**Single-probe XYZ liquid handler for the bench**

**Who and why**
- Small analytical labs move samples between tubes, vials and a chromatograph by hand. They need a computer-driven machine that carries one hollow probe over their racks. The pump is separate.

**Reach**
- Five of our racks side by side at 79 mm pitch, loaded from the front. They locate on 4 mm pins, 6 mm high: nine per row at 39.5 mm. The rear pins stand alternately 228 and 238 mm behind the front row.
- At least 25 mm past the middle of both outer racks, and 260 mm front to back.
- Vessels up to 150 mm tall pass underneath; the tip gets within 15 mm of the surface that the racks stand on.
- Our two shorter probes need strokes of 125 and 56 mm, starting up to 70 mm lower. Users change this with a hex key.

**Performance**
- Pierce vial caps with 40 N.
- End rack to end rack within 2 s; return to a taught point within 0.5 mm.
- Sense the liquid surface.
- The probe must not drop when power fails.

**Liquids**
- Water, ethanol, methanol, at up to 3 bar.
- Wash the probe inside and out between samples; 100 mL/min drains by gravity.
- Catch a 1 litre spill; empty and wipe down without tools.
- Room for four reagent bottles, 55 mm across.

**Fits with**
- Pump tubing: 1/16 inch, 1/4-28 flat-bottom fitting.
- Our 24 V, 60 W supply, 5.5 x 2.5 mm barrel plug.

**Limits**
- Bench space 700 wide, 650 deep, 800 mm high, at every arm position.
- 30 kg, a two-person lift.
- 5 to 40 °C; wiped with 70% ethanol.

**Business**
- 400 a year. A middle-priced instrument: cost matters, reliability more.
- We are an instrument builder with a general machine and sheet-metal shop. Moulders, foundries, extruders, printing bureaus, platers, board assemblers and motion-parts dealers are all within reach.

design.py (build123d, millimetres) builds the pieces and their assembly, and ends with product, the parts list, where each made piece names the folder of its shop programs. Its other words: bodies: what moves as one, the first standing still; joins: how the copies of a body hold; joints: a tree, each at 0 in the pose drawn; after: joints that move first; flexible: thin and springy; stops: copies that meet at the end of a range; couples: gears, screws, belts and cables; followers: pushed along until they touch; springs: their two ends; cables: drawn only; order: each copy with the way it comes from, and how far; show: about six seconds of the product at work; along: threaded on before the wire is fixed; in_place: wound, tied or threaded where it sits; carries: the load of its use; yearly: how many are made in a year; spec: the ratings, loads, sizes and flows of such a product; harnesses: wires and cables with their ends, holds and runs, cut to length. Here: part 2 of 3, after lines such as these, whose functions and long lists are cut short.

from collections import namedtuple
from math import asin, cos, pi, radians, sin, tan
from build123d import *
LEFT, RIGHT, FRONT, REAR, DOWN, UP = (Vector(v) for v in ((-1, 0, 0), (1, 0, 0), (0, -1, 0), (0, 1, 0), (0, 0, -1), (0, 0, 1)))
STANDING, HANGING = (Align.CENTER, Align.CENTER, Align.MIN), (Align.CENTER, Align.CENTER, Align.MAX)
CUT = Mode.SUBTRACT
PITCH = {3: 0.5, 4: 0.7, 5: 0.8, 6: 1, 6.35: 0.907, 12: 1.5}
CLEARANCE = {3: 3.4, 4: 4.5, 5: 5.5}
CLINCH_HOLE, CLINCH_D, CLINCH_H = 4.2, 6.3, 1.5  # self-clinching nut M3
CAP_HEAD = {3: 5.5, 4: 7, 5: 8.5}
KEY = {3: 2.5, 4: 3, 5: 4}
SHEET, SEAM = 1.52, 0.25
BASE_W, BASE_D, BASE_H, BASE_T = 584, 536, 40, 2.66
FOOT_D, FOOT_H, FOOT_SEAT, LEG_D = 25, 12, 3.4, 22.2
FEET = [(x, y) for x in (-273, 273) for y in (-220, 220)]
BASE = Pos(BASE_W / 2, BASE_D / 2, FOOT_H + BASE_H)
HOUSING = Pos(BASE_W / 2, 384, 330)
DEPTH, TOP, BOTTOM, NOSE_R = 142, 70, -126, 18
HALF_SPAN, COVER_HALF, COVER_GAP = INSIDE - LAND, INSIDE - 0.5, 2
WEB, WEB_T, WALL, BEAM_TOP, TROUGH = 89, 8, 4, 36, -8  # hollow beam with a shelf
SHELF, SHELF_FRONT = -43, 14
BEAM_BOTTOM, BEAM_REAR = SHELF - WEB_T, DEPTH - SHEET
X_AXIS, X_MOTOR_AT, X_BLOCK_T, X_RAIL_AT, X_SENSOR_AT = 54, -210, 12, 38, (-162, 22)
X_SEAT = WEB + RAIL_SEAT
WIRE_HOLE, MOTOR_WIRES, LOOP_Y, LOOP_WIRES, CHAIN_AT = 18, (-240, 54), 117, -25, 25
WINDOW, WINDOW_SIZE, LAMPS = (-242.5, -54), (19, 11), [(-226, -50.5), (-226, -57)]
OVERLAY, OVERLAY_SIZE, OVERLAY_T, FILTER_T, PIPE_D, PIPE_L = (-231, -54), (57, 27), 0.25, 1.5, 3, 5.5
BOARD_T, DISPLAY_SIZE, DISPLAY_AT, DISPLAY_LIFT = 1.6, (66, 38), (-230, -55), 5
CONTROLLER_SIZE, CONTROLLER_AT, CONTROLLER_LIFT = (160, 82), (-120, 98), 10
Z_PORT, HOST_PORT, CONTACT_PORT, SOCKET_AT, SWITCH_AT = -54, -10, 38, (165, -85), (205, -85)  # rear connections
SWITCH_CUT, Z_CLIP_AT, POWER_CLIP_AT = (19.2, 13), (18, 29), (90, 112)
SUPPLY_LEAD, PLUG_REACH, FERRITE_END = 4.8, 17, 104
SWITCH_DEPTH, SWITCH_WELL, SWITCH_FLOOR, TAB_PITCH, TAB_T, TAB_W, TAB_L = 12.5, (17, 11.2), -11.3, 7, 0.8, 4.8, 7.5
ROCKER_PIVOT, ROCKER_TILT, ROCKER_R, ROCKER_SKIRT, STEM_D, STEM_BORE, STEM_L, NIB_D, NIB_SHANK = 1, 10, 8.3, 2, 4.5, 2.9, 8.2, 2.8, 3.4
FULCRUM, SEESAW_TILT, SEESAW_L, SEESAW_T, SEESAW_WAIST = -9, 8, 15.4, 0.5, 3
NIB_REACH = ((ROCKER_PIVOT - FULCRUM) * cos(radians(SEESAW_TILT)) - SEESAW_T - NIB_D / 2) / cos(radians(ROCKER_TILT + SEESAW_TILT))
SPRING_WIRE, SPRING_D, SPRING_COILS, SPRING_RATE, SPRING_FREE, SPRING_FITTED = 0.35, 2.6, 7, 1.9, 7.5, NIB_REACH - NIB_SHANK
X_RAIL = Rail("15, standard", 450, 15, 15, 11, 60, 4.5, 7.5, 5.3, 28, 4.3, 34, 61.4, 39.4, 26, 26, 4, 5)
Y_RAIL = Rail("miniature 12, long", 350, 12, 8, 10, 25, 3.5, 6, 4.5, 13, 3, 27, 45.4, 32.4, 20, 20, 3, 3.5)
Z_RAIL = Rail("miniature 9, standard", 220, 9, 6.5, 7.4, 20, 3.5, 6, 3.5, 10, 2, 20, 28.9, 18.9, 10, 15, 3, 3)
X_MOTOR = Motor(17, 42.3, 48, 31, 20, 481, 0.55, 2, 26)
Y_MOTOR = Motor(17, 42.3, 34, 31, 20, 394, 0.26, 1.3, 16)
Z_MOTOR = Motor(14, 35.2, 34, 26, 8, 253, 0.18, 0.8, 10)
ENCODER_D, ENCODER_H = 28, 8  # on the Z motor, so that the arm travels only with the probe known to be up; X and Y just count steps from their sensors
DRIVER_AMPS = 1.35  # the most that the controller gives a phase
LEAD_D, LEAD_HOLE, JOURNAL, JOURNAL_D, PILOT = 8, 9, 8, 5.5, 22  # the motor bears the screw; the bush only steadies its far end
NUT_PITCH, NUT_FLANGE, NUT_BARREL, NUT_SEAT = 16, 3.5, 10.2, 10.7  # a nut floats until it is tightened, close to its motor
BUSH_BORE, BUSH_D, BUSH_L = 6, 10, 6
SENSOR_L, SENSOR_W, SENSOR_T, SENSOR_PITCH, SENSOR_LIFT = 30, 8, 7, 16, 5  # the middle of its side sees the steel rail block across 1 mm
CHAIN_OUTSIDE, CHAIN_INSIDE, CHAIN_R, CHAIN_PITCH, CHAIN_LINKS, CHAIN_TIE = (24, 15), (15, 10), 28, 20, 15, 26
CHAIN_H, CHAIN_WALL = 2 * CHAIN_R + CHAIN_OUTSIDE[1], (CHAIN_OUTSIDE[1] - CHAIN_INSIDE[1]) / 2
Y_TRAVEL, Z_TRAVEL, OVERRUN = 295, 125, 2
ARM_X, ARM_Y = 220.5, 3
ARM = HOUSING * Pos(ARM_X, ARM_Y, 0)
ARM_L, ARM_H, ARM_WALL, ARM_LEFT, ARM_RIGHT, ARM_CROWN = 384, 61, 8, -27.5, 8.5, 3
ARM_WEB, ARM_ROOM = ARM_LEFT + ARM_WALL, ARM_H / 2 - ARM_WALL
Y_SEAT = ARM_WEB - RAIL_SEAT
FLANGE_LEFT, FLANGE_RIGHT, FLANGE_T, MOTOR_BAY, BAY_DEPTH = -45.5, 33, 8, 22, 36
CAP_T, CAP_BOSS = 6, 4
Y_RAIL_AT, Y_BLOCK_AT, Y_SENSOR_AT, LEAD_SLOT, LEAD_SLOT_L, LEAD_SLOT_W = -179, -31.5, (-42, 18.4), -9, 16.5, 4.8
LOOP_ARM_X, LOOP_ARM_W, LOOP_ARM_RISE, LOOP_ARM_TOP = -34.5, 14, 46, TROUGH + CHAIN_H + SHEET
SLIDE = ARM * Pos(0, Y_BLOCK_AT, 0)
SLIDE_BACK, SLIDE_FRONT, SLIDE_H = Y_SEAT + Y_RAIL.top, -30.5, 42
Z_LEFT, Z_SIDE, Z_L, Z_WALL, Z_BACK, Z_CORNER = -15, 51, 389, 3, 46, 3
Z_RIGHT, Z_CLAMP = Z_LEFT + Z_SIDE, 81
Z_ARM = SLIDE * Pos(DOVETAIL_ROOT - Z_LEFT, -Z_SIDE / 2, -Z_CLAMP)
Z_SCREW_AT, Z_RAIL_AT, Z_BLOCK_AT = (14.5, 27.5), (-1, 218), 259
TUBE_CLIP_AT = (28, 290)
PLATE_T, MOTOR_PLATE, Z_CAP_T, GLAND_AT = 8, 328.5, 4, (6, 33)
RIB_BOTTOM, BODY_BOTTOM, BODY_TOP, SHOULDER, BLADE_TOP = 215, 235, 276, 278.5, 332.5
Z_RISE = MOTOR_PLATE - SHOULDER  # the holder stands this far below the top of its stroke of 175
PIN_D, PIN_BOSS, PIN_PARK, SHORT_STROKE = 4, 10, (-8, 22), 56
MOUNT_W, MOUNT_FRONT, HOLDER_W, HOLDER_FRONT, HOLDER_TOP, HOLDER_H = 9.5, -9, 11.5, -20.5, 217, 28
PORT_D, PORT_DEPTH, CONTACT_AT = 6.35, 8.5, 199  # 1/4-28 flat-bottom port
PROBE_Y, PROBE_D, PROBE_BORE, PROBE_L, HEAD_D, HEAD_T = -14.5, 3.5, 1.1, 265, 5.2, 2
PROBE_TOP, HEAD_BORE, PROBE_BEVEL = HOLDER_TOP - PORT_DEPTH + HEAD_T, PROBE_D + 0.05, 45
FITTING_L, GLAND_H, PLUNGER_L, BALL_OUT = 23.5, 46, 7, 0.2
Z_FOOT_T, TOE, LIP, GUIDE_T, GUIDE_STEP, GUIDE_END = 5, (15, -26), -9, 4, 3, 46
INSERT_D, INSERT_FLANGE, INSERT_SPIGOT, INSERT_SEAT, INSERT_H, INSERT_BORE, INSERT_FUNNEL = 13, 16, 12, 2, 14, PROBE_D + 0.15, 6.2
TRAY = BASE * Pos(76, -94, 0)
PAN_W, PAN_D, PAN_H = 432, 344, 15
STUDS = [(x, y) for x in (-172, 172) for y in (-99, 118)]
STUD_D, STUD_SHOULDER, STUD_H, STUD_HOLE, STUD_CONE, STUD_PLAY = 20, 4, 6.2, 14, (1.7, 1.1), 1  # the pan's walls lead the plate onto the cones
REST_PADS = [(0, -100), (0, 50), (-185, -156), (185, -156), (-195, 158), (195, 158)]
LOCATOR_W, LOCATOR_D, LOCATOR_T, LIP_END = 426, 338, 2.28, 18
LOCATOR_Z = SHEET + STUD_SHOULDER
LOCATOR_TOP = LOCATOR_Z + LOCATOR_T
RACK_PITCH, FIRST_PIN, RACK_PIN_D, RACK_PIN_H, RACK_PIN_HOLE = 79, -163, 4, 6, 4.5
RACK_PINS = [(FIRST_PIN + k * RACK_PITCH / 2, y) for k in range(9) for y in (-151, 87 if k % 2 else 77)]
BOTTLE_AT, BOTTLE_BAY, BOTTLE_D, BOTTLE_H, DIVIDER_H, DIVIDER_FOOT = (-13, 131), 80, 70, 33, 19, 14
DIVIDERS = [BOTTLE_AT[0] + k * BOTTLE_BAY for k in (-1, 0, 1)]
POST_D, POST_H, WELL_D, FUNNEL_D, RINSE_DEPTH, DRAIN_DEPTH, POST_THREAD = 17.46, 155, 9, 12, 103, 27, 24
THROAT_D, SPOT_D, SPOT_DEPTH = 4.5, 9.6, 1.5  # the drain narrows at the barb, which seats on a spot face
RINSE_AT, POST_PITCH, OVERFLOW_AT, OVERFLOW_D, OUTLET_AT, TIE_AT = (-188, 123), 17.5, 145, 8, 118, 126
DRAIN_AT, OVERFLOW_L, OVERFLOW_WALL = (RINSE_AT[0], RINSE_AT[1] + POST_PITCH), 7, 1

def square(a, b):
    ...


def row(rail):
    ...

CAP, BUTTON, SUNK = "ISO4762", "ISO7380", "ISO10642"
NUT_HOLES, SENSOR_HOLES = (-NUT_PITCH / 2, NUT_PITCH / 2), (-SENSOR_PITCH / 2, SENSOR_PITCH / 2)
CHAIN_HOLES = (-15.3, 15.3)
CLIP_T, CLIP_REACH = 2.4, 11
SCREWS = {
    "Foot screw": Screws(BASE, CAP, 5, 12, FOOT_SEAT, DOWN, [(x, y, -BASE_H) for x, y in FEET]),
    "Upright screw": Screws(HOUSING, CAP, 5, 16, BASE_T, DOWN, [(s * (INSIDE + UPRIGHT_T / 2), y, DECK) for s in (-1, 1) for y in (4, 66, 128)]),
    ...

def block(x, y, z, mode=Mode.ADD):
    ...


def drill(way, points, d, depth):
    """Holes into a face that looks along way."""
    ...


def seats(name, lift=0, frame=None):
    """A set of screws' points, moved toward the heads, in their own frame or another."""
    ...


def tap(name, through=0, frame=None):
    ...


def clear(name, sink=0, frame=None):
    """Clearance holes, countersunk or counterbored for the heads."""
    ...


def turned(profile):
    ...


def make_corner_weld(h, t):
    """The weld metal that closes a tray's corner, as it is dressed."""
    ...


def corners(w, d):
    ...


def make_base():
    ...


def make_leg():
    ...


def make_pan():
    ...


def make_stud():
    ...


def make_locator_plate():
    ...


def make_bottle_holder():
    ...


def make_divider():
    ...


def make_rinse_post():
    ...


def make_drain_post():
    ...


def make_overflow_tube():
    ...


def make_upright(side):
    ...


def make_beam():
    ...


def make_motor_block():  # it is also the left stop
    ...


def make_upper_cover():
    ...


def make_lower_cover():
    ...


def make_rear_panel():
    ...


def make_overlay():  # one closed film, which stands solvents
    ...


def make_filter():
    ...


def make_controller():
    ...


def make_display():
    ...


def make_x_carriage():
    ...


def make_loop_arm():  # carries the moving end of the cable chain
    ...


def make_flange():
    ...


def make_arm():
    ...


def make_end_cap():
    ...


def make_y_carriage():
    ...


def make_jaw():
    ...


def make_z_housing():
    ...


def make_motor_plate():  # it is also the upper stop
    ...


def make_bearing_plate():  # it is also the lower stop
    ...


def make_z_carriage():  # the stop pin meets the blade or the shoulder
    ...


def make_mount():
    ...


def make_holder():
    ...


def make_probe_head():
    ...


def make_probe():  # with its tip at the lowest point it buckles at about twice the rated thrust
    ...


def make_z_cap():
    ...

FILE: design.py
def make_z_foot():
    with BuildPart() as foot:
        with BuildSketch():
            with BuildLine():
                FilletPolyline((Z_LEFT, Z_SIDE), (Z_LEFT, TOE[1]), TOE, (TOE[0], LIP), (Z_RIGHT, LIP), (Z_RIGHT, Z_SIDE), radius=(Z_CORNER, 11, 4, 3.5, Z_CORNER, Z_CORNER), close=True)
            make_face()
        extrude(amount=Z_FOOT_T, dir=DOWN)
        drill(UP, [(0, PROBE_Y, 0)], INSERT_D + 0.1, Z_FOOT_T)
        clear("Z foot screw")
        tap("Guide foot screw", Z_FOOT_T)
    return foot.part


def make_guide_foot():
    top, under = GUIDE_STEP - Z_FOOT_T, -Z_FOOT_T - GUIDE_T
    with BuildPart() as foot:
        with BuildSketch(Plane.XY.offset(under)):
            with BuildLine():
                FilletPolyline((Z_LEFT, 0), (Z_LEFT, TOE[1]), (GUIDE_END, TOE[1]), (GUIDE_END, 0), radius=(2, 11, 12, 10), close=True)
            make_face()
        extrude(amount=GUIDE_T + GUIDE_STEP, dir=UP)
        block((Z_LEFT, TOE[0] + 0.5), (TOE[1], 0), (-Z_FOOT_T, top), CUT)
        block((Z_LEFT, GUIDE_END), (LIP - 2, 0), (-Z_FOOT_T, top), CUT)
        drill(UP, [(0, PROBE_Y, -Z_FOOT_T)], INSERT_FLANGE + 0.2, INSERT_SEAT)
        drill(UP, [(0, PROBE_Y, -Z_FOOT_T)], INSERT_SPIGOT + 0.1, GUIDE_T)
        drill(UP, [(x, -18, top) for x in (21, 39)], 5.5, top - under)  # seats of the optional fraction valve
        drill(UP, [(30, y, top) for y in (-22, -15)], 3, top - under)
        clear("Guide foot screw")
    return foot.part


INSERT_PROFILE = [(0, 0), (INSERT_SPIGOT / 2, 0), (INSERT_SPIGOT / 2, GUIDE_T - INSERT_SEAT), (INSERT_FLANGE / 2, GUIDE_T - INSERT_SEAT), (INSERT_FLANGE / 2, GUIDE_T),
                  (INSERT_D / 2, GUIDE_T), (INSERT_D / 2, INSERT_H - 0.6), (INSERT_D / 2 - 0.6, INSERT_H), (0, INSERT_H)]


def make_insert():
    with BuildPart() as insert:
        turned(INSERT_PROFILE)
        with Locations((0, 0, INSERT_H)):
            CounterSinkHole(INSERT_BORE / 2, INSERT_FUNNEL / 2, counter_sink_angle=90)
    return insert.part


# Bought parts.
def hexagon(flats, z, height, mode=Mode.ADD):
    with BuildSketch(Plane.XY.offset(z)) as section:
        RegularPolygon(flats / 2, 6, major_radius=False)
    extrude(section.sketch, height, mode=mode)


def make_screw(kind, m, length):
    head = {CAP: [(m / 2, 0), (CAP_HEAD[m] / 2, 0), (CAP_HEAD[m] / 2, 0.9 * m), (CAP_HEAD[m] / 2 - 0.1 * m, m), (0, m)],
            BUTTON: [(m / 2, 0), (0.95 * m, 0), (0.95 * m, 0.1 * m), (0.75 * m, 0.38 * m), (0.4 * m, 0.55 * m), (0, 0.55 * m)],
            SUNK: [(m / 2, -0.62 * m), (1.12 * m, 0), (0, 0)]}[kind]
    with BuildPart() as screw:
        turned([(0, -length), (0.4 * m, -length), (m / 2, 0.1 * m - length), *head])
        hexagon(KEY[m] if kind == CAP else KEY[m] - 0.5, head[-1][1], -0.4 * m, CUT)
    return screw.part


def fitted(name):
    s = SCREWS[name]
    screw = make_screw(s.kind, s.m, s.length)
    return [s.frame * Plane(p, z_dir=s.way).location * screw for p in seats(name, s.grip)]


def rail_bar(rail, length, play, mode=Mode.ADD):
    w, n, h = rail.width / 2 + play, rail.waist / 2 + play, rail.height
    half = [(w, -play), (w, 0.45 * h), (n, 0.58 * h), (n, 0.68 * h), (w, 0.8 * h), (w, h + play)]
    with BuildSketch(Plane.YZ) as section:
        Polygon(*half, *[(-y, z) for y, z in reversed(half)], align=None)
    extrude(section.sketch, length / 2, both=True, mode=mode)


def make_rail(rail):
    with BuildPart() as part:
        rail_bar(rail, rail.length, 0)
        with Locations(*[(x, 0, rail.height) for x in row(rail)]):
            CounterBoreHole(rail.hole / 2, rail.head / 2, rail.sink)
    return part.part


def make_rail_block(rail):
    with BuildPart() as part:
        with Locations((0, 0, rail.gap)):
            Box(rail.steel_l, rail.block_w, rail.top - rail.gap, align=STANDING)
            Box(rail.block_l, rail.block_w - 1, rail.top - rail.gap - 0.5, align=STANDING)
        rail_bar(rail, rail.block_l, 0.15, CUT)
        drill(UP, [(x, y, rail.top) for x, y in square(rail.along, rail.across)], rail.m, rail.deep)
    return part.part


def make_motor(motor):
    with BuildPart() as body:
        Box(motor.side, motor.side, motor.length, align=HANGING)
        chamfer(body.edges().filter_by(Axis.Z), 4.5)
        Cylinder(PILOT / 2, 2, align=STANDING)
        drill(UP, [(0, 0, 2)], LEAD_D + 0.2, 9)
        drill(UP, square(motor.pitch, motor.pitch), 3, 4.5)
    return body.part


def make_lead_screw(motor):
    with BuildPart() as screw:
        turned([(0, -6.8), (LEAD_D / 2, -6.8), (LEAD_D / 2, motor.screw - JOURNAL), (JOURNAL_D / 2, motor.screw - JOURNAL), (JOURNAL_D / 2, motor.screw), (0, motor.screw)])
        chamfer(screw.edges().group_by(Axis.Z)[-1], 0.8)
    return screw.part


def make_encoder():
    with BuildPart() as encoder:
        Cylinder(ENCODER_D / 2, ENCODER_H, align=HANGING)
        fillet(encoder.edges().group_by(Axis.Z)[0], 1)
    return encoder.part


def make_lead_nut():
    with BuildPart() as nut:
        Cylinder(11, NUT_FLANGE, align=STANDING)
        Box(22, 11, NUT_FLANGE, align=STANDING, mode=Mode.INTERSECT)
        with Locations((0, 0, -1.5)):
            Cylinder(NUT_BARREL / 2, 15, align=STANDING)
        Hole(LEAD_D / 2 + 0.05)
        drill(DOWN, [(x, 0) for x in NUT_HOLES], 3.5, NUT_FLANGE)
    return nut.part


def make_bush():
    with BuildPart() as bush:
        Cylinder(BUSH_D / 2 + 0.02, BUSH_L, align=HANGING)
        Hole(BUSH_BORE / 2)
    return bush.part


def make_sensor():
    with BuildPart() as sensor:
        Box(SENSOR_L, SENSOR_W, SENSOR_T, align=STANDING)
        chamfer(sensor.edges().filter_by(Axis.X), 0.5)
        drill(DOWN, [(x, 0) for x in SENSOR_HOLES], 3.2, SENSOR_T)
    return sensor.part


def make_spacer():
    with BuildPart() as spacer:
        Cylinder(3, SENSOR_LIFT, align=STANDING)
        Hole(1.6)
    return spacer.part


def make_foot():
    with BuildPart() as foot:
        turned([(2.65, 0), (2.65, -FOOT_SEAT), (5.5, -FOOT_SEAT), (5.5, -FOOT_H), (9.5, -FOOT_H), (10.7, 1.2 - FOOT_H), (FOOT_D / 2, 0)])
    return foot.part


def make_weld_stud():
    with BuildPart() as stud:
        Cylinder(2.5, 12, align=STANDING)
        Cylinder(3.25, 1, align=STANDING)
    return stud.part


def make_clinch_nut():
    with BuildPart() as nut:
        turned([(1.5, -0.9), (CLINCH_HOLE / 2, -0.9), (CLINCH_HOLE / 2, 0), (CLINCH_D / 2, 0), (CLINCH_D / 2, CLINCH_H), (1.5, CLINCH_H)])
    return nut.part


def clinched(name, sheet):
    s = SCREWS[name]
    nut = make_clinch_nut()
    return [facing(s.frame, p, -s.way) * nut for p in seats(name, -sheet)]


def make_rest_pad():  # keeps the plate from sagging in the middle and from tipping at its edges
    with BuildPart() as pad:
        Cone(5.05, 6, STUD_SHOULDER, align=HANGING)
    return pad.part


def make_chain():
    """From the fixed bracket, on the origin, round the bend to the moving one."""
    ahead, low = CHAIN.position.X - CHAIN_END.position.X, CHAIN_OUTSIDE[1] / 2
    bend = (ahead + pi * CHAIN_R - CHAIN_LINKS * CHAIN_PITCH) / 2
    with BuildPart() as chain:
        with BuildLine(Plane.XZ) as path:
            Line((0, low), (bend, low))
            ThreePointArc((bend, low), (bend - CHAIN_R, CHAIN_H / 2), (bend, CHAIN_H - low))
            Line((bend, CHAIN_H - low), (ahead, CHAIN_H - low))
        with BuildSketch(Plane.YZ):
            with Locations((0, low)):
                Rectangle(*CHAIN_OUTSIDE)
                Rectangle(*CHAIN_INSIDE, mode=CUT)
        sweep(path=path.wire())
        with Locations(*[path.wire() ^ (k + 0.5) / CHAIN_LINKS for k in range(CHAIN_LINKS)]):  # windows between the cross bars
            Box(CHAIN_INSIDE[0], CHAIN_INSIDE[0] + 2, CHAIN_PITCH / 2, mode=CUT)
    return chain.part


def make_chain_bracket():  # the wires are tied to its tongue
    (wide, high), inside, tongue = CHAIN_OUTSIDE, CHAIN_INSIDE[0], CHAIN_OUTSIDE[1] / 2 - 1.5
    with BuildPart() as bracket:
        block((0, CHAIN_PITCH), (-wide / 2, wide / 2), (0, high))
        block((0, CHAIN_PITCH), (-inside / 2, inside / 2), (CHAIN_WALL, high), CUT)
        block((4, CHAIN_PITCH - 4), (CHAIN_HOLES[0] - 3, CHAIN_HOLES[1] + 3), (0, CHAIN_WALL))
        block((CHAIN_PITCH - 2, CHAIN_PITCH), (-inside / 2, inside / 2), (0, tongue))
        block((CHAIN_PITCH, CHAIN_TIE + 4), (-2, 2), (tongue - 2, tongue))
        drill(DOWN, [(CHAIN_PITCH / 2, y) for y in CHAIN_HOLES], CLEARANCE[3], CHAIN_WALL)
    return bracket.part


def make_grommet():
    with BuildPart() as grommet:
        r = WIRE_HOLE / 2
        turned([(r - 2, 2), (r + 2, 2), (r + 2, 0), (r, 0), (r, -WALL), (r + 0.8, -WALL), (r - 0.5, -WALL - 2), (r - 2, -WALL - 2)])
    return grommet.part


def make_light_pipe():
    with BuildPart() as pipe:
        Cylinder(PIPE_D / 2, PIPE_L, align=HANGING)
        with Locations((0, 0, -SHEET)):
            Cylinder(PIPE_D / 2 + 1, 1, align=HANGING)
    return pipe.part


def make_supply_plug():  # moulded on the supply's lead, with its ferrite
    with BuildPart() as plug:
        turned([(1.2, -8), (2.75, -8), (2.75, 3), (5, 3), (5, PLUG_REACH + 5), (0, PLUG_REACH + 5), (0, 2), (1.2, 2)])
        with Locations(Plane((0, 0, PLUG_REACH), z_dir=REAR)):
            Cylinder(4, 20, align=STANDING)
            Cylinder(SUPPLY_LEAD / 2, FERRITE_END, align=STANDING)
            with Locations((0, 0, FERRITE_END)):
                Cylinder(12, 33, align=HANGING)
        fillet(plug.edges().filter_by(GeomType.CIRCLE).filter_by(lambda edge: edge.radius > 10), 4)
    return plug.part


def make_rack_pin():
    with BuildPart() as pin:
        Cylinder(RACK_PIN_D / 2, RACK_PIN_H, align=STANDING)
        fillet(pin.edges().group_by(Axis.Z)[-1], 1.6)
        Cylinder(RACK_PIN_HOLE / 2 + 0.045, LOCATOR_T, align=HANGING)
        with Locations((0, 0, -LOCATOR_T)):
            Cylinder(3.05, 0.5, align=HANGING)
    return pin.part


def make_standoff(length):
    with BuildPart() as standoff:
        hexagon(5.5, 0, length)
        Cylinder(1.5, 6, align=HANGING)
        drill(UP, [(0, 0, length)], 3, min(6, length - 1))
    return standoff.part


def make_clip(bore, m=4):
    with BuildPart() as clip:
        with Locations((0, 0, bore / 2 + CLIP_T / 2)):
            Cylinder(bore / 2 + CLIP_T / 2, 10, rotation=(90, 0, 0))
        block((0, CLIP_REACH + 5), (-5, 5), (0, CLIP_T))
        drill(FRONT, [(0, -5, bore / 2 + CLIP_T / 2)], bore, 10)
        drill(DOWN, [(CLIP_REACH, 0)], m + 0.4, CLIP_T)
    return clip.part


def make_gland(bore):
    turns = [p for z in range(17, GLAND_H - 2, 5) for r in [7.6 - z / 18] for p in ((r - 1.3, z), (r, z + 1), (r, z + 3), (r - 1.3, z + 4))]
    with BuildPart() as gland:
        turned([(0, -6), (6, -6), (6, 0), (7.2, 0), (7.2, 14), *turns, (0, GLAND_H)])
        hexagon(15, 0, 4)
        hexagon(15, 6, 6)
        Hole(bore / 2)
    return gland.part


def make_fitting():  # 1/4-28 nut with its flat ferrule
    with BuildPart() as fitting:
        turned([(0.8, 0), (2.3, 0), (2.3, 2), (PORT_D / 2, 2.5), (PORT_D / 2, 12), (4.5, 12), (4.5, FITTING_L), (1, FITTING_L), (1, 2), (0.8, 2)])
        with Locations((0, 0, 13)), PolarLocations(4.7, 12):
            Cylinder(0.5, FITTING_L, align=STANDING, mode=CUT)
    return fitting.part


def make_plunger():  # as fitted: the probe presses its ball in by half of its stroke
    with BuildPart() as plunger:
        turned([(0, 0), (0.5, BALL_OUT), (1.5, BALL_OUT), (1.5, BALL_OUT + PLUNGER_L), (0, BALL_OUT + PLUNGER_L)])
        with Locations((0, 0, BALL_OUT + PLUNGER_L)):
            Box(3, 0.4, 0.5, align=HANGING, mode=CUT)
    return plunger.part


def make_contact_nut():
    with BuildPart() as nut:
        hexagon(5.5, 0, 1.5)
        Hole(1.5)
    return nut.part


def make_contact_tab():
    with BuildPart() as tab:
        with BuildSketch():
            Circle(3.3)
            Rectangle(2.8, 12, align=(Align.CENTER, Align.MIN))
            Circle(1.6, mode=CUT)
        extrude(amount=0.5)
    return tab.part


def make_barb():  # its thread is sealed with PTFE tape
    with BuildPart() as barb:
        turned([(0, -5), (3, -5), (3, 0), (2.3, 0), (2.3, 6), (2.9, 6), (2.3, 10), (2.9, 10), (2.2, 14), (0, 14)])
        hexagon(8, 0, 3)
        Hole(1.6)
    return barb.part


def make_tie():
    with BuildPart() as tie:
        with BuildSketch():
            SlotCenterToCenter(POST_PITCH, POST_D + 2.2, rotation=90)
            with Locations((-POST_D / 2 - 2, POST_PITCH / 2)):
                Rectangle(4, 4.5)
            SlotCenterToCenter(POST_PITCH, POST_D, rotation=90, mode=CUT)
        extrude(amount=2.5)
    return tie.part


def make_switch():  # with its two terminals moulded in
    seat = FULCRUM - (TAB_PITCH + TAB_T / 2) * tan(radians(SEESAW_TILT))
    stop = ROCKER_PIVOT - ROCKER_R * sin(asin(ROCKER_SKIRT / ROCKER_R) + radians(ROCKER_TILT))
    with BuildPart() as switch:
        Box(21, 15, 2, align=STANDING)
        Box(SWITCH_CUT[0] - 0.3, SWITCH_CUT[1] - 0.3, SWITCH_DEPTH, align=HANGING)
        with BuildSketch(Plane.XZ):
            Polygon((9.4, -SHEET), (10.1, -2.9), (9.4, -8), align=None)
            mirror(about=Plane.YZ)
        extrude(amount=2.8, both=True)
        with Locations((0, 0, SWITCH_FLOOR)):
            Box(*SWITCH_WELL, 2 - SWITCH_FLOOR, align=STANDING, mode=CUT)
        with Locations((0, 0, ROCKER_PIVOT)):
            Cylinder(0.65, 12.2, rotation=(90, 0, 0), mode=CUT)
        with Locations((0, 0, -SWITCH_DEPTH), (TAB_PITCH, 0, -SWITCH_DEPTH)):
            Box(TAB_T, TAB_W, TAB_L, align=HANGING)
        with Locations((-TAB_PITCH, 0, SWITCH_FLOOR), (TAB_PITCH, 0, SWITCH_FLOOR)):  # the blade's rest, and the fixed contact
            Box(TAB_T, TAB_W, seat - SWITCH_FLOOR, align=STANDING)
        with BuildSketch(Plane.XZ):  # knife edge
            Polygon((-TAB_T / 2, SWITCH_FLOOR), (TAB_T / 2, SWITCH_FLOOR), (TAB_T / 2, FULCRUM - TAB_T / 2), (0, FULCRUM), (-TAB_T / 2, FULCRUM - TAB_T / 2), align=None)
        extrude(amount=TAB_W / 2, both=True)
        for side in (-1, 1):  # ears keep the blade in place
            block((-TAB_T / 2, TAB_T / 2), (side * (SEESAW_WAIST / 2 + 0.1), side * TAB_W / 2), (SWITCH_FLOOR, FULCRUM + 2 * SEESAW_T))
        for x, y in square(2, 2):  # corner posts stop the rocker
            block((x * TAB_PITCH, x * SWITCH_WELL[0] / 2), (y * (TAB_W / 2 + 1), y * SWITCH_WELL[1] / 2), (SWITCH_FLOOR, stop))
    return switch.part


def make_rocker():
    with BuildPart() as rocker:
        with BuildSketch(Plane.XZ):
            Circle(ROCKER_R)
            Polygon((0, 1.3), (-ROCKER_R, 2.8), (-ROCKER_R, -ROCKER_SKIRT), (ROCKER_R, -ROCKER_SKIRT), (ROCKER_R, 2.8), align=None, mode=Mode.INTERSECT)
        extrude(amount=5.5, both=True)
        Cylinder(0.6, 12.1, rotation=(90, 0, 0))
        Cylinder(STEM_D / 2, STEM_L, align=HANGING)
        drill(DOWN, [(0, 0, -STEM_L)], STEM_BORE, STEM_L)
    return rocker.part


def make_switch_spring():
    with BuildPart() as spring:
        Cylinder(SPRING_D / 2, SPRING_FITTED, align=STANDING)
        Hole(SPRING_D / 2 - SPRING_WIRE)
    return spring.part


def make_switch_plunger():
    with BuildPart() as plunger:
        Cylinder(NIB_D / 2, NIB_SHANK, align=STANDING)
        Sphere(NIB_D / 2, arc_size2=0, align=HANGING)
    return plunger.part


def make_switch_blade():
    with BuildPart() as blade:
        Box(SEESAW_L, TAB_W, SEESAW_T, align=STANDING)
        for side in (-1, 1):
            block((-TAB_T / 2 - 0.15, TAB_T / 2 + 0.15), (side * SEESAW_WAIST / 2, side * TAB_W / 2), (0, SEESAW_T), CUT)
    return blade.part


def make_socket():  # for a 5.5 x 2.5 barrel plug
    with BuildPart() as socket:
        turned([(0, -14), (6, -14), (6, 0), (6.9, 0), (6.9, 2), (3.15, 2), (3.15, -8), (1.2, -8), (1.2, 1), (0, 1)])
        with Locations((0, 0, -14), (0, -4, -14)):
            Box(2.2, 0.4, 4.5, align=HANGING)
    return socket.part


def make_socket_nut():
    with BuildPart() as nut:
        hexagon(14, 0, 4.3)
        Hole(6)
    return nut.part


def facing(frame, at, way, x=None):
    return frame * Plane(at, x_dir=x, z_dir=way).location


Z_BUNDLE, WIRE_BUNDLE, TUBE_BUNDLE, Z_CABLE = 7, 4, 3, 3.6
X_DRIVE = facing(HOUSING, (X_MOTOR_AT, X_AXIS, 0), RIGHT, REAR)
Y_DRIVE = facing(ARM, (0, FLANGE_T, 0), FRONT, RIGHT)
Z_DRIVE = facing(Z_ARM, (*Z_SCREW_AT, MOTOR_PLATE + PLATE_T), DOWN, RIGHT)
PROBE = Z_ARM * Pos(0, PROBE_Y, PROBE_TOP)
CONTACT = facing(Z_ARM, (0, HOLDER_FRONT, CONTACT_AT), FRONT, RIGHT)
CONTROLLER = facing(HOUSING, (*CONTROLLER_AT, BEAM_BOTTOM - CONTROLLER_LIFT), DOWN, LEFT)
DISPLAY = facing(HOUSING, (DISPLAY_AT[0], SHELF_FRONT - DISPLAY_LIFT, DISPLAY_AT[1]), FRONT, RIGHT)
SWITCH = facing(HOUSING, (SWITCH_AT[0], DEPTH, SWITCH_AT[1]), REAR, RIGHT)
ROCKER = SWITCH * Pos(0, 0, ROCKER_PIVOT) * Rot(0, ROCKER_TILT, 0)
SEESAW = SWITCH * Pos(0, 0, FULCRUM) * Rot(0, -SEESAW_TILT, 0)
SOCKET = facing(HOUSING, (SOCKET_AT[0], DEPTH, SOCKET_AT[1]), REAR, RIGHT)
X_SENSOR = facing(HOUSING, (X_SENSOR_AT[0], WEB - SENSOR_LIFT, X_SENSOR_AT[1]), FRONT, RIGHT)
Y_SENSOR = facing(ARM, (ARM_WEB, *Y_SENSOR_AT), RIGHT, FRONT)
Z_CLIP = facing(HOUSING, (Z_CLIP_AT[0], DEPTH, Z_CLIP_AT[1]), REAR, LEFT)
CHAIN = facing(HOUSING, (CHAIN_AT, LOOP_Y, TROUGH), UP, LEFT)
CHAIN_END = facing(ARM, (LOOP_ARM_X + CHAIN_PITCH / 2, LOOP_Y - ARM_Y, LOOP_ARM_TOP - SHEET), DOWN, LEFT)
POWER_CLIP = facing(HOUSING, (*POWER_CLIP_AT, BEAM_BOTTOM), DOWN, REAR)
TUBE_CLIP = facing(Z_ARM, (Z_RIGHT, *TUBE_CLIP_AT), RIGHT, DOWN)
GLAND = Z_ARM * Pos(*GLAND_AT, Z_L + Z_CAP_T)
BARB = facing(TRAY, (DRAIN_AT[0], DRAIN_AT[1] + POST_D / 2 - SPOT_DEPTH, LOCATOR_TOP + OUTLET_AT), REAR, RIGHT)

if __name__ == "__main__":
    leg, foot, weld_stud, stud, rack_pin, divider = make_leg(), make_foot(), make_weld_stud(), make_stud(), make_rack_pin(), make_divider()
    base_weld, pan_weld, rest_pad, spacer = make_corner_weld(BASE_H, BASE_T), make_corner_weld(PAN_H, SHEET), make_rest_pad(), make_spacer()
    bracket, grommet, light_pipe = make_chain_bracket(), make_grommet(), make_light_pipe()
    bush, nut, sensor, long_standoff, short_standoff = make_bush(), make_lead_nut(), make_sensor(), make_standoff(CONTROLLER_LIFT), make_standoff(DISPLAY_LIFT)
    assembly = Compound(children=[
        BASE * make_base(),  # Base-1
        *[facing(BASE, (x, y, -BASE_T), DOWN) * weld_stud for x, y in FEET],  # Weld stud
        *[BASE * Rot(180, 0, 0) * corner * base_weld for corner in corners(BASE_W, BASE_D)],  # Base weld
        *[BASE * Pos(x, y, -BASE_H) * leg for x, y in FEET],  # Leg
        *[BASE * Pos(x, y, -BASE_H) * foot for x, y in FEET],  # Foot
        HOUSING * make_upright(-1),  # Left upright-1
        HOUSING * make_upright(1),  # Right upright-1
        HOUSING * make_beam(),  # X beam-1
        HOUSING * make_motor_block(),  # Motor block-1
        HOUSING * make_upper_cover(),  # Upper cover-1
        HOUSING * make_lower_cover(),  # Lower cover-1
        HOUSING * make_rear_panel(),  # Rear panel-1
        *clinched("Lower cover screw", SHEET),  # Panel nut
        facing(HOUSING, (OVERLAY[0], 0, OVERLAY[1]), FRONT, RIGHT) * make_overlay(),  # Overlay-1
        facing(HOUSING, (WINDOW[0], 0, WINDOW[1]), FRONT, RIGHT) * make_filter(),  # Display filter-1
        *[facing(HOUSING, (x, 0, z), FRONT) * light_pipe for x, z in LAMPS],  # Light pipe
        CONTROLLER * make_controller(),  # Controller board-1
        DISPLAY * make_display(),  # Display board-1
        *[facing(HOUSING, p, DOWN) * long_standoff for p in seats("Controller screw", -CONTROLLER_LIFT)],  # Controller standoff
        *[facing(HOUSING, p, FRONT) * short_standoff for p in seats("Display screw", -DISPLAY_LIFT)],  # Display standoff
        SWITCH * make_switch(),  # Power switch-1
        ROCKER * make_rocker(),  # Rocker-1
        ROCKER * Pos(0, 0, -SPRING_FITTED) * make_switch_spring(),  # Switch spring-1
        ROCKER * Pos(0, 0, -NIB_REACH) * make_switch_plunger(),  # Switch plunger-1
        SEESAW * make_switch_blade(),  # Switch contact blade-1
        SOCKET * make_socket(),  # Power socket-1
        SOCKET * Pos(0, 0, -SHEET - 4.3) * make_socket_nut(),  # Socket nut-1
        Z_CLIP * make_clip(Z_BUNDLE),  # Z cable clip-1
        SOCKET * make_supply_plug(),  # Supply plug-1
        POWER_CLIP * make_clip(WIRE_BUNDLE),  # Wire clip-1
        *[facing(HOUSING, (LOOP_WIRES, LOOP_Y, z), way) * grommet for z, way in ((TROUGH, UP), (BEAM_BOTTOM, DOWN))],  # Grommet
        CHAIN * make_chain(),  # Cable chain-1
        *[place * bracket for place in (CHAIN, CHAIN_END)],  # Chain bracket
        facing(HOUSING, (X_RAIL_AT, X_SEAT, 0), FRONT, RIGHT) * make_rail(X_RAIL),  # X rail-1
        facing(HOUSING, (ARM_X, X_SEAT, 0), FRONT, RIGHT) * make_rail_block(X_RAIL),  # X rail block-1
        X_DRIVE * make_motor(X_MOTOR),  # X motor-1
        X_DRIVE * make_lead_screw(X_MOTOR),  # X lead screw-1
        facing(ARM, (FLANGE_LEFT - NUT_FLANGE, X_AXIS - ARM_Y, 0), RIGHT, UP) * nut,  # X nut-1
        facing(HOUSING, (HALF_SPAN, X_AXIS, 0), LEFT) * bush,  # Bush-1
        *[facing(HOUSING, p, FRONT) * spacer for p in seats("X sensor screw")],  # Sensor spacer
        X_SENSOR * sensor,  # Home sensor-1
        ARM * make_x_carriage(),  # X carriage-1
        ARM * make_loop_arm(),  # Loop arm-1
        *clinched("Moving chain screw", SHEET),  # Loop arm nut
        ARM * make_flange(),  # Arm flange-1
        ARM * make_arm(),  # Y arm-1
        ARM * make_end_cap(),  # End cap-1
        facing(ARM, (Y_SEAT, Y_RAIL_AT, 0), RIGHT, REAR) * make_rail(Y_RAIL),  # Y rail-1
        facing(SLIDE, (Y_SEAT, 0, 0), RIGHT, REAR) * make_rail_block(Y_RAIL),  # Y rail block-1
        Y_DRIVE * make_motor(Y_MOTOR),  # Y motor-1
        Y_DRIVE * make_lead_screw(Y_MOTOR),  # Y lead screw-1
        facing(SLIDE, (0, SLIDE_FRONT, 0), FRONT, UP) * nut,  # Y nut-1

        facing(ARM, (0, CAP_BOSS - ARM_L, 0), REAR) * bush,  # Bush-2
        Y_SENSOR * sensor,  # Home sensor-2
        SLIDE * make_y_carriage(),  # Y carriage-1
        SLIDE * make_jaw(),  # Clamp jaw-1
        Z_ARM * make_z_housing(),  # Z housing-1
        Z_ARM * make_motor_plate(),  # Z motor plate-1
        Z_ARM * make_bearing_plate(),  # Z bearing plate-1
        Z_ARM * make_z_cap(),  # Z cap-1
        Z_ARM * make_z_foot(),  # Z foot-1
        Z_ARM * make_guide_foot(),  # Guide foot-1
        Z_ARM * Pos(0, PROBE_Y, -Z_FOOT_T - GUIDE_T) * make_insert(),  # Guide insert-1
        *fitted("Stop pin"),  # Stop pin
        GLAND * make_gland(Z_CABLE + 0.1),  # Strain relief-1
        TUBE_CLIP * make_clip(TUBE_BUNDLE, 3),  # Tube clip-1
        facing(Z_ARM, (Z_RAIL_AT[0], Z_BACK, Z_RAIL_AT[1]), FRONT, UP) * make_rail(Z_RAIL),  # Z rail-1
        facing(Z_ARM, (Z_RAIL_AT[0], Z_BACK, Z_BLOCK_AT), FRONT, UP) * make_rail_block(Z_RAIL),  # Z rail block-1
        Z_DRIVE * make_motor(Z_MOTOR),  # Z motor-1
        Z_DRIVE * Pos(0, 0, -Z_MOTOR.length) * make_encoder(),  # Z encoder-1
        Z_DRIVE * make_lead_screw(Z_MOTOR),  # Z lead screw-1
        facing(Z_ARM, (*Z_SCREW_AT, BODY_BOTTOM), DOWN, RIGHT) * nut,  # Z nut-1
        Z_ARM * Pos(*Z_SCREW_AT, RIB_BOTTOM - Z_TRAVEL - 1) * bush,  # Bush-3
        Z_ARM * make_z_carriage(),  # Z carriage-1
        Z_ARM * make_mount(),  # Mounting block-1
        Z_ARM * make_holder(),  # Probe holder-1
        CONTACT * Pos(0, 0, HOLDER_FRONT - PROBE_Y + PROBE_D / 2) * make_plunger(),  # Contact plunger-1
        CONTACT * make_contact_tab(),  # Contact tab-1
        CONTACT * Pos(0, 0, 0.5) * make_contact_nut(),  # Contact nut-1
        PROBE * make_probe_head(),  # Probe head-1
        PROBE * make_probe(),  # Probe tube-1
        PROBE * make_fitting(),  # Tube fitting-1
        TRAY * make_pan(),  # Drip pan-1
        *[TRAY * corner * pan_weld for corner in corners(PAN_W, PAN_D)],  # Pan weld
        *[TRAY * Pos(x, y, SHEET) * stud for x, y in STUDS],  # Locating stud
        TRAY * make_locator_plate(),  # Locator plate-1
        *clinched("Divider screw", LOCATOR_T),  # Plate nut
        *[TRAY * Pos(x, y, LOCATOR_Z) * rest_pad for x, y in REST_PADS],  # Rest pad
        *[TRAY * Pos(x, y, LOCATOR_TOP) * rack_pin for x, y in RACK_PINS],  # Rack pin
        TRAY * Pos(*BOTTLE_AT, LOCATOR_TOP) * make_bottle_holder(),  # Bottle holder-1
        *[TRAY * Pos(x, BOTTLE_AT[1], LOCATOR_TOP + SHEET) * divider for x in DIVIDERS],  # Divider
        TRAY * Pos(*RINSE_AT, LOCATOR_TOP) * make_rinse_post(),  # Rinse post-1
        TRAY * Pos(*DRAIN_AT, LOCATOR_TOP) * make_drain_post(),  # Drain post-1
        facing(TRAY, (RINSE_AT[0], RINSE_AT[1] + POST_PITCH / 2, LOCATOR_TOP + OVERFLOW_AT), REAR) * make_overflow_tube(),  # Overflow tube-1
        BARB * make_barb(),  # Waste barb-1
        TRAY * Pos(RINSE_AT[0], RINSE_AT[1] + POST_PITCH / 2, LOCATOR_TOP + TIE_AT) * make_tie(),  # Cable tie-1
        *fitted("Foot screw"),  # Foot screw
        *fitted("Upright screw"),  # Upright screw
        *fitted("Left beam screw"),  # Left beam screw
        *fitted("Right beam screw"),  # Right beam screw
        *fitted("X rail screw"),  # X rail screw
        *fitted("X sensor screw"),  # X sensor screw
        *fitted("Motor block screw"),  # Motor block screw
        *fitted("X motor screw"),  # X motor screw
        *fitted("Upper cover screw"),  # Upper cover screw
        *fitted("Z clip screw"),  # Z clip screw
        *fitted("Panel screw"),  # Panel screw
        *fitted("Lower cover screw"),  # Lower cover screw
        *fitted("Ledge screw"),  # Ledge screw
        *fitted("Fixed chain screw"),  # Fixed chain screw
        *fitted("Moving chain screw"),  # Moving chain screw
        *fitted("Power clip screw"),  # Power clip screw
        *fitted("Controller screw"),  # Controller screw
        *fitted("Display screw"),  # Display screw
        *fitted("X block screw"),  # X block screw
        *fitted("X nut screw"),  # X nut screw
        *fitted("Loop arm screw"),  # Loop arm screw
        *fitted("Flange screw"),  # Flange screw
        *fitted("Y motor screw"),  # Y motor screw
        *fitted("Arm screw"),  # Arm screw
        *fitted("Y rail screw"),  # Y rail screw
        *fitted("Y sensor screw"),  # Y sensor screw
        *fitted("End cap screw"),  # End cap screw
        *fitted("Y block screw"),  # Y block screw
        *fitted("Y nut screw"),  # Y nut screw
        *fitted("Clamp screw"),  # Clamp screw
        *fitted("Height stop screw"),  # Height stop screw
        *fitted("Z rail screw"),  # Z rail screw
        *fitted("Z block screw"),  # Z block screw
        *fitted("Z nut screw"),  # Z nut screw
        *fitted("Z motor screw"),  # Z motor screw
        *fitted("Plate side screw"),  # Plate side screw
        *fitted("Plate rear screw"),  # Plate rear screw
        *fitted("Tube clip screw"),  # Tube clip screw
        *fitted("Z cap screw"),  # Z cap screw
        *fitted("Z foot screw"),  # Z foot screw
        *fitted("Guide foot screw"),  # Guide foot screw
        *fitted("Mount screw"),  # Mount screw
        *fitted("Holder screw"),  # Holder screw
        *fitted("Divider screw"),  # Divider screw
        *fitted("Post screw"),  # Post screw
    ])


# The product.
def copies(name, count=0):
    return [f"{name}-{k + 1}" for k in range(count or len(SCREWS[name].points))]


def ones(*names):
    return [name + "-1" for name in names]


def screws(*names):
    return [copy for name in names for copy in copies(name)]


def at(frame, *point):
    return [round(v, 2) for v in (frame * Pos(*point)).position]


def made(name, material, finish, *threads):
    return {name: {"folder": name.lower().replace(" ", "_"), "material": material, "finish": finish, **({"threads": list(threads)} if threads else {})}}


def bought(name, material, finish, grams, *threads):
    return {"bought": name, "material": material, "finish": finish, "grams": grams, **({"threads": list(threads)} if threads else {})}


def threaded(male, d, z0, z1, x=0, y=0, pitch=None):
    return {"male": male, "d": d, "pitch": pitch or PITCH[d], "from": [x, y, z0], "to": [x, y, z1]}


def tapped(d, start, way, depth):
    return {"male": False, "d": d, "pitch": PITCH[d], "from": list(start), "to": list(Vector(start) + way * depth)}


def guide(axis, rail, grams):
    name = f"profile rail and carriage {rail.name}, {rail.length} long"
    holes = [threaded(False, rail.m, rail.top, rail.top - rail.deep, x, y) for x, y in square(rail.along, rail.across)]
    return {axis + " rail": bought(name, "bearing steel", "blackened steel", grams[0]), axis + " rail block": bought(name, "bearing steel", "ground steel", grams[1], *holes)}


def motor_name(motor):
    feedback = ", with 400-line encoder and index" if motor is Z_MOTOR else ""
    return f"lead screw stepper motor {motor.nema} x {motor.length}, Tr8 x {motor.lead}, {motor.screw} long, {motor.torque} N m, 24 V {motor.amps} A, detent torque {motor.cogging} N mm{feedback}"


def drive(axis, motor, grams):
    name = motor_name(motor)
    holes = [threaded(False, 3, 0, -4.5, x, y) for x, y in square(motor.pitch, motor.pitch)]
    return {axis + " motor": bought(name, "laminated steel", "black paint", grams, *holes),
            axis + " lead screw": bought(name, "stainless steel 304", "blackened steel", motor.screw // 3, threaded(True, LEAD_D, 3, motor.screw - JOURNAL, pitch=2)),
            axis + " nut": bought(f"flanged lead nut Tr8 x {motor.lead}", "acetal (POM)", "black plastic", 3, threaded(False, LEAD_D, -1.5, 13.5, pitch=2))}


def standoff(length):
    return bought(f"brass pillar M3 x {length}, with stud", "brass", "brass", length / 4, threaded(True, 3, -0.75, -6), threaded(False, 3, length, length - min(6, length - 1)))


def put(names, way, travel, **more):
    return {"put": [names] if isinstance(names, str) else names, "from": list(way), "travel": travel, **more}


def first(*names):
    return {"put": list(names)}


def screw_in(*names):
    return [put(copies(name), SCREWS[name].way, SCREWS[name].length + 8) for name in names]


def screw_rail(name, free, riders, shift):
    """The screws that lie under the block go in once it is pushed along."""
    s, every = SCREWS[name], copies(name)
    return [put(every[:free], s.way, s.length + 8), put(every[free:], s.way, s.length + 8, aside={copy: list(shift) for copy in riders})]


def weld_corners(name, flip=1):
    return [put(copy, (x, flip * y, 0), 10) for copy, (x, y) in zip(copies(name, 4), square(2, 2))]


def joint(name, kind, on, moves, point, axis, span=None, **more):
    return {"name": name, "type": kind, "on": on, "moves": moves, "at": point, "axis": list(axis), **({"range": span} if span else {}), **more}


def act(name, joint_name, to, grip, point, by, curve, start=0):
    return {"act": name, "joint": joint_name, "from": start, "to": to, "grip": grip, "at": point, "hold": "Base-1", "by": by, "curve": curve, "source": "worked"}


def back_driven(axis):
    """What resists a hand while the power is off: the motor's magnet, the thread, and the rail block's seals."""
    return [axis + " motor-1", ones(axis + " nut", axis + " lead screw"), ones(axis + " rail block", axis + " rail")]


def end(copy, by, point, out, **more):
    return {"on": copy, "by": by, "at": point, "out": list(out), **more}


def socket(ref, board="Controller board-1"):
    return {"board": board, "ref": ref}


def hold(point, along, **how):
    return {"at": point, "along": list(along), **how}


def clipped(clip, frame, bore, along):
    return hold(at(frame, 0, 0, (bore + CLIP_T) / 2), along, by=clip)


def running(motor):
    return min(motor.amps, DRIVER_AMPS)


def tied(bracket, frame):
    return hold(at(frame, CHAIN_TIE, 0, CHAIN_OUTSIDE[1] / 2), RIGHT, tie=bracket)


def axis_wires(axis, motor, size):
    """Four wires to a motor and three to its home sensor."""
    coils = [[axis + net, f"board.{k + 1}", f"motor.{k + 1}", f"{size} {colour}", running(motor)] for k, (net, colour) in enumerate(COILS)]
    return coils + [[net, f"board.{k + 5}", f"sensor.{k + 1}", f"AWG28 flex {colour}", 0.01] for k, (net, colour) in enumerate(((axis + "_24V", "brown"), (axis + "_HOME", "black"), ("GND", "blue")))]


def z_cores():
    """Four cores to the motor and five to its encoder, inside one screen."""
    coils = [["Z" + net, str(k + 1), str(k + 1), colour + " 0.14 mm2", running(Z_MOTOR)] for k, (net, colour) in enumerate(COILS)]
    signals = (("+3V3", "brown"), ("GND", "white"), ("ENC_A", "yellow"), ("ENC_B", "grey"), ("ENC_I", "pink"))
    return coils + [["GND", "5", "5", "screen", 0]] + [[net, str(k + 7), str(k + 6), colour + " 0.05 mm2", 0.02] for k, (net, colour) in enumerate(signals)]


def move(x, y, z, seconds):
    return {"move": {"x motor": x / X_MOTOR.lead * 360, "y motor": y / Y_MOTOR.lead * 360, "z motor": z / Z_MOTOR.lead * 360}, "seconds": seconds}


STEEL, PLATE, BILLET, PROFILE, STAINLESS = "steel DC01", "aluminium 5052-H32", "aluminium 6061-T6", "aluminium 6063-T6", "stainless steel 316"
CREAM, BLUE, GREY, BLACK, WHITE = "#e6e1c8 paint", "#64748c anodised aluminium", "#858f9b anodised aluminium", "#141414 anodised aluminium", "white plastic"
Z_SLIDE = ones("Z rail block", "Z carriage", "Z nut") + screws("Z block screw", "Z nut screw")
RINSE_X, RINSE_Y, _ = PROBE.position - (TRAY * Pos(*RINSE_AT)).position
COILS = [("_A1", "black"), ("_A2", "green"), ("_B1", "red"), ("_B2", "blue")]
DISPLAY_WIRES = [("+3V3", "red"), ("GND", "black"), ("DATA", "white"), ("CLOCK", "yellow"), ("LATCH", "green")]
UNDER_LOOP_ARM = LOOP_ARM_TOP - SHEET - 1.7
Z_CABLE_SAG = [(40, 185, 100), (100, 190, 130), (160, 110, 125), (175, 0, 150), (188, -60, 200), (205, -62, 260)]
UNION, UNION_WAY = at(BASE, -25, -22, 15), Vector(1, -0.5)
PLATE_INSERTS = copies("Rack pin", len(RACK_PINS)) + copies("Plate nut", 6)
FITTING_TURN, PROBE_OUT = 5 * 360, PROBE_L + FITTING_L + 10
PROBE_UP = {"z motor": -Z_RISE / Z_MOTOR.lead * 360}  # the controller raises the probe before the arm travels
CHAIN_NAME = f"drag chain {CHAIN_INSIDE[1]} x {CHAIN_INSIDE[0]} inside, R {CHAIN_R}, {CHAIN_LINKS} links, with end brackets"
SWITCH_NAME = f"snap-in rocker switch, 1-pole, 24 V 6 A, 3 N, with compression spring, wire {SPRING_WIRE}, outer {SPRING_D}, free length {SPRING_FREE}, {SPRING_COILS} active coils, {SPRING_RATE} N/mm"
SWITCH_PARTS = ones("Power switch", "Rocker", "Switch spring", "Switch plunger", "Switch contact blade")
PADS = copies("Rest pad", len(REST_PADS))

# The pump, racks and fraction valve are accessories, and are left off
product = {
    "name": "Benchtop XYZ liquid handler",
    "yearly": 400,
    "pieces": {
        **made("Base", STEEL, CREAM), **made("Upper cover", PLATE, CREAM), **made("Lower cover", PLATE, CREAM), **made("Rear panel", PLATE, CREAM),
        **made("Leg", BILLET, "aluminium"), **made("Left upright", BILLET, BLUE), **made("Right upright", BILLET, BLUE), **made("X beam", PROFILE, BLACK),
        **made("Motor block", BILLET, BLACK), **made("X carriage", BILLET, BLACK), **made("Loop arm", PLATE, BLACK), **made("Arm flange", BILLET, BLUE),
        **made("Y arm", PROFILE, GREY), **made("End cap", BILLET, BLUE), **made("Y carriage", BILLET, BLUE), **made("Clamp jaw", BILLET, BLUE),
        **made("Z housing", PROFILE, BLUE),
        **made("Z motor plate", BILLET, "aluminium"), **made("Z bearing plate", BILLET, "aluminium"), **made("Z cap", BILLET, BLUE),
        **made("Z foot", BILLET, BLUE), **made("Guide foot", BILLET, GREY), **made("Guide insert", "PTFE", WHITE),
        **made("Z carriage", BILLET, BLACK), **made("Mounting block", BILLET, GREY),
        **made("Probe holder", "acetal (POM)", WHITE, tapped(PORT_D, (0, PROBE_Y, HOLDER_TOP), DOWN, PORT_DEPTH - HEAD_T), tapped(3, (0, HOLDER_FRONT, CONTACT_AT), REAR, 4.5)),
        **made("Probe head", STAINLESS, "stainless steel"), **made("Probe tube", STAINLESS, "stainless steel"),
        **made("Drip pan", PLATE, BLUE), **made("Locating stud", BILLET, BLUE), **made("Locator plate", PLATE, BLUE), **made("Bottle holder", PLATE, BLUE), **made("Divider", PLATE, BLUE),
        **made("Rinse post", "PTFE", WHITE), **made("Drain post", "PTFE", WHITE), **made("Overflow tube", "rubber EPDM", "black rubber"),
        **made("Overlay", "PET", "clear"), **made("Display filter", "acrylic", "#202428 plastic"),
        **made("Controller board", "FR4", "green"), **made("Display board", "FR4", "green"),
        **guide("X", X_RAIL, (650, 180)), **guide("Y", Y_RAIL, (228, 54)), **guide("Z", Z_RAIL, (84, 16)),
        **drive("X", X_MOTOR, 360), **drive("Y", Y_MOTOR, 230), **drive("Z", Z_MOTOR, 170), "Z encoder": bought(motor_name(Z_MOTOR), "PBT", "black plastic", 8),
        **{name: {"bought": f"{s.kind} M{s.m}x{s.length}"} for name, s in SCREWS.items()},
        "Stop pin": bought("hexagon socket cap screw M4 x 50, fully threaded, A2", "stainless steel 304", "stainless steel", 5, threaded(True, PIN_D, 0, -50)),
        "Panel nut": {"bought": "CLINCH M3"}, "Plate nut": {"bought": "CLINCH M3"}, "Loop arm nut": {"bought": "CLINCH M3"}, "Contact nut": {"bought": "ISO4035 M3"},
        "Rest pad": {"bought": f"FOOT 12x{STUD_SHOULDER}"},
        "Base weld": bought("TIG filler rod ER70S-6", "mild steel S235", CREAM, 3), "Pan weld": bought("TIG filler rod ER5356", PLATE, BLUE, 0.2),
        "Cable chain": bought(CHAIN_NAME, "pa6, glass-filled", "black plastic", 56), "Chain bracket": bought(CHAIN_NAME, "pa6, glass-filled", "black plastic", 5),
        "Grommet": bought(f"rubber grommet for an {WIRE_HOLE} mm hole, {WIRE_HOLE} x {WIRE_HOLE - 4}, {WALL} mm panel", "rubber EPDM", "black rubber", 1.5),
        "Light pipe": bought(f"light pipe {PIPE_D} x {PIPE_L}, rear mounting, diffused", "PC", "white plastic", 0.1),
        "Supply plug": bought("angled barrel plug 5.5 x 2.5, moulded on its lead with a ferrite", "PVC", "#33332f plastic", 40),
        "Sensor spacer": bought(f"aluminium round spacer M3 x {SENSOR_LIFT}, plain, outside 6", "aluminium", "plain aluminium", 0.3),
        "Weld stud": bought("weld stud M5 x 12, ISO 13918 PT, steel 4.8, copper plated", "mild steel S235", "copper plated steel", 1.6, threaded(True, 5, 2, 12)),
        "Foot": bought("rubber foot 25 x 12, screw hole M5, 14 kg", "rubber", "black rubber", 6),
        "Bush": bought("oiled bronze plain bearing, bore 6, outside 10, 6 long", "sintered bronze", "bronze", 2),
        "Controller standoff": standoff(CONTROLLER_LIFT), "Display standoff": standoff(DISPLAY_LIFT),
        "Home sensor": bought("flat inductive proximity sensor 30 x 8 x 7, side sensing 2 mm, NPN open collector, 24 V 10 mA, 3-pin socket", "PBT", "black plastic", 8),
        "Power switch": bought(SWITCH_NAME, "pa66", "black plastic", 2.4), "Rocker": bought(SWITCH_NAME, "pa66", "black plastic", 0.9),
        "Switch spring": bought(SWITCH_NAME, "spring steel", "steel", 0.05), "Switch plunger": bought(SWITCH_NAME, "pa66", WHITE, 0.03),
        "Switch contact blade": bought(SWITCH_NAME, "brass, silver-plated", "silver", 0.3),
        "Power socket": bought("power jack 5.5 x 2.5, 24 V 5 A", "pa6, glass-filled", "black plastic", 2.6, threaded(True, 12, -14, 0, pitch=1)),
        "Socket nut": bought("panel nut M12 x 1", "brass", "nickel", 2, threaded(False, 12, 0, 4.3, pitch=1)),
        "Z cable clip": bought(f"screw-down cable clip, bore {Z_BUNDLE}", "pa6", "black plastic", 0.8),
        "Wire clip": bought(f"screw-down cable clip, bore {WIRE_BUNDLE}", "pa6", "black plastic", 0.5),
        "Tube clip": bought(f"screw-down cable clip, bore {TUBE_BUNDLE}", "pa6", "white plastic", 0.4),
        "Strain relief": bought("cable gland M12 with spiral bend guard", "pa6", "black plastic", 6, threaded(True, 12, 0, -6)),
        "Contact plunger": bought("ball plunger M3 x 7, slot, stainless, 1.5 to 3 N", "stainless steel 303", "stainless steel", 0.3, threaded(True, 3, BALL_OUT, BALL_OUT + PLUNGER_L)),
        "Contact tab": bought("solder tag M3", "brass, tin-plated", "tin", 0.2),
        "Tube fitting": bought("flangeless fitting 1/4-28 with ferrule, for 1/16 in tubing", "PEEK", "#a98552 plastic", 1.2, threaded(True, PORT_D, 2.5, 12)),
        "Rack pin": bought("self-clinching pilot pin 4 x 6", "stainless steel 303", "stainless steel", 0.9),
        "Waste barb": bought("hose barb M6 for 5 mm bore", "PVDF", "black plastic", 0.6, threaded(True, 6, 0, -5)),
        "Cable tie": {**bought("cable tie 2.5 x 160, nylon, 80 N", "pa66", "black plastic", 0.5), "flexible": True},
    },
    "bodies": {
        "frame": ["Base-1"],
        "rocker": ones("Rocker", "Switch spring"),
        "plunger": ["Switch plunger-1"],
        "contact": ["Switch contact blade-1"],
        "plug": ["Supply plug-1"],
        "x screw": ["X lead screw-1"],
        "arm": ones("X rail block", "X nut", "X carriage", "Loop arm", "Arm flange", "Y arm", "End cap", "Y rail", "Y motor") + ["Bush-2", "Home sensor-2", "Chain bracket-2"] + copies("Loop arm nut", 2)
        + screws(*[n for n, s in SCREWS.items() if s.frame is ARM]),
        "y screw": ["Y lead screw-1"],
        "slide": ones("Y rail block", "Y nut", "Y carriage", "Clamp jaw") + screws("Y block screw", "Y nut screw"),
        "clamp screw": ["Clamp screw-1"],
        "z arm": ones("Z housing", "Z motor plate", "Z bearing plate", "Z cap", "Z foot", "Guide foot", "Guide insert", "Stop pin", "Strain relief", "Tube clip", "Z rail", "Z motor", "Z encoder") + ["Bush-3"]
        + screws("Height stop screw", "Z rail screw", "Z motor screw", "Plate side screw", "Plate rear screw", "Tube clip screw", "Z cap screw", "Z foot screw", "Guide foot screw"),
        "z screw": ["Z lead screw-1"],
        "head": Z_SLIDE + ones("Mounting block", "Probe holder", "Contact plunger", "Contact tab", "Contact nut") + screws("Mount screw", "Holder screw"),
        "fitting": ["Tube fitting-1"],
        "probe": ones("Probe head", "Probe tube"),
        "pan": ["Drip pan-1"] + copies("Pan weld", 4) + copies("Locating stud", 4),
        "plate": ones("Locator plate", "Bottle holder", "Rinse post", "Drain post", "Overflow tube", "Waste barb", "Cable tie") + PLATE_INSERTS + PADS + copies("Divider", 3) + screws("Divider screw", "Post screw"),
    },
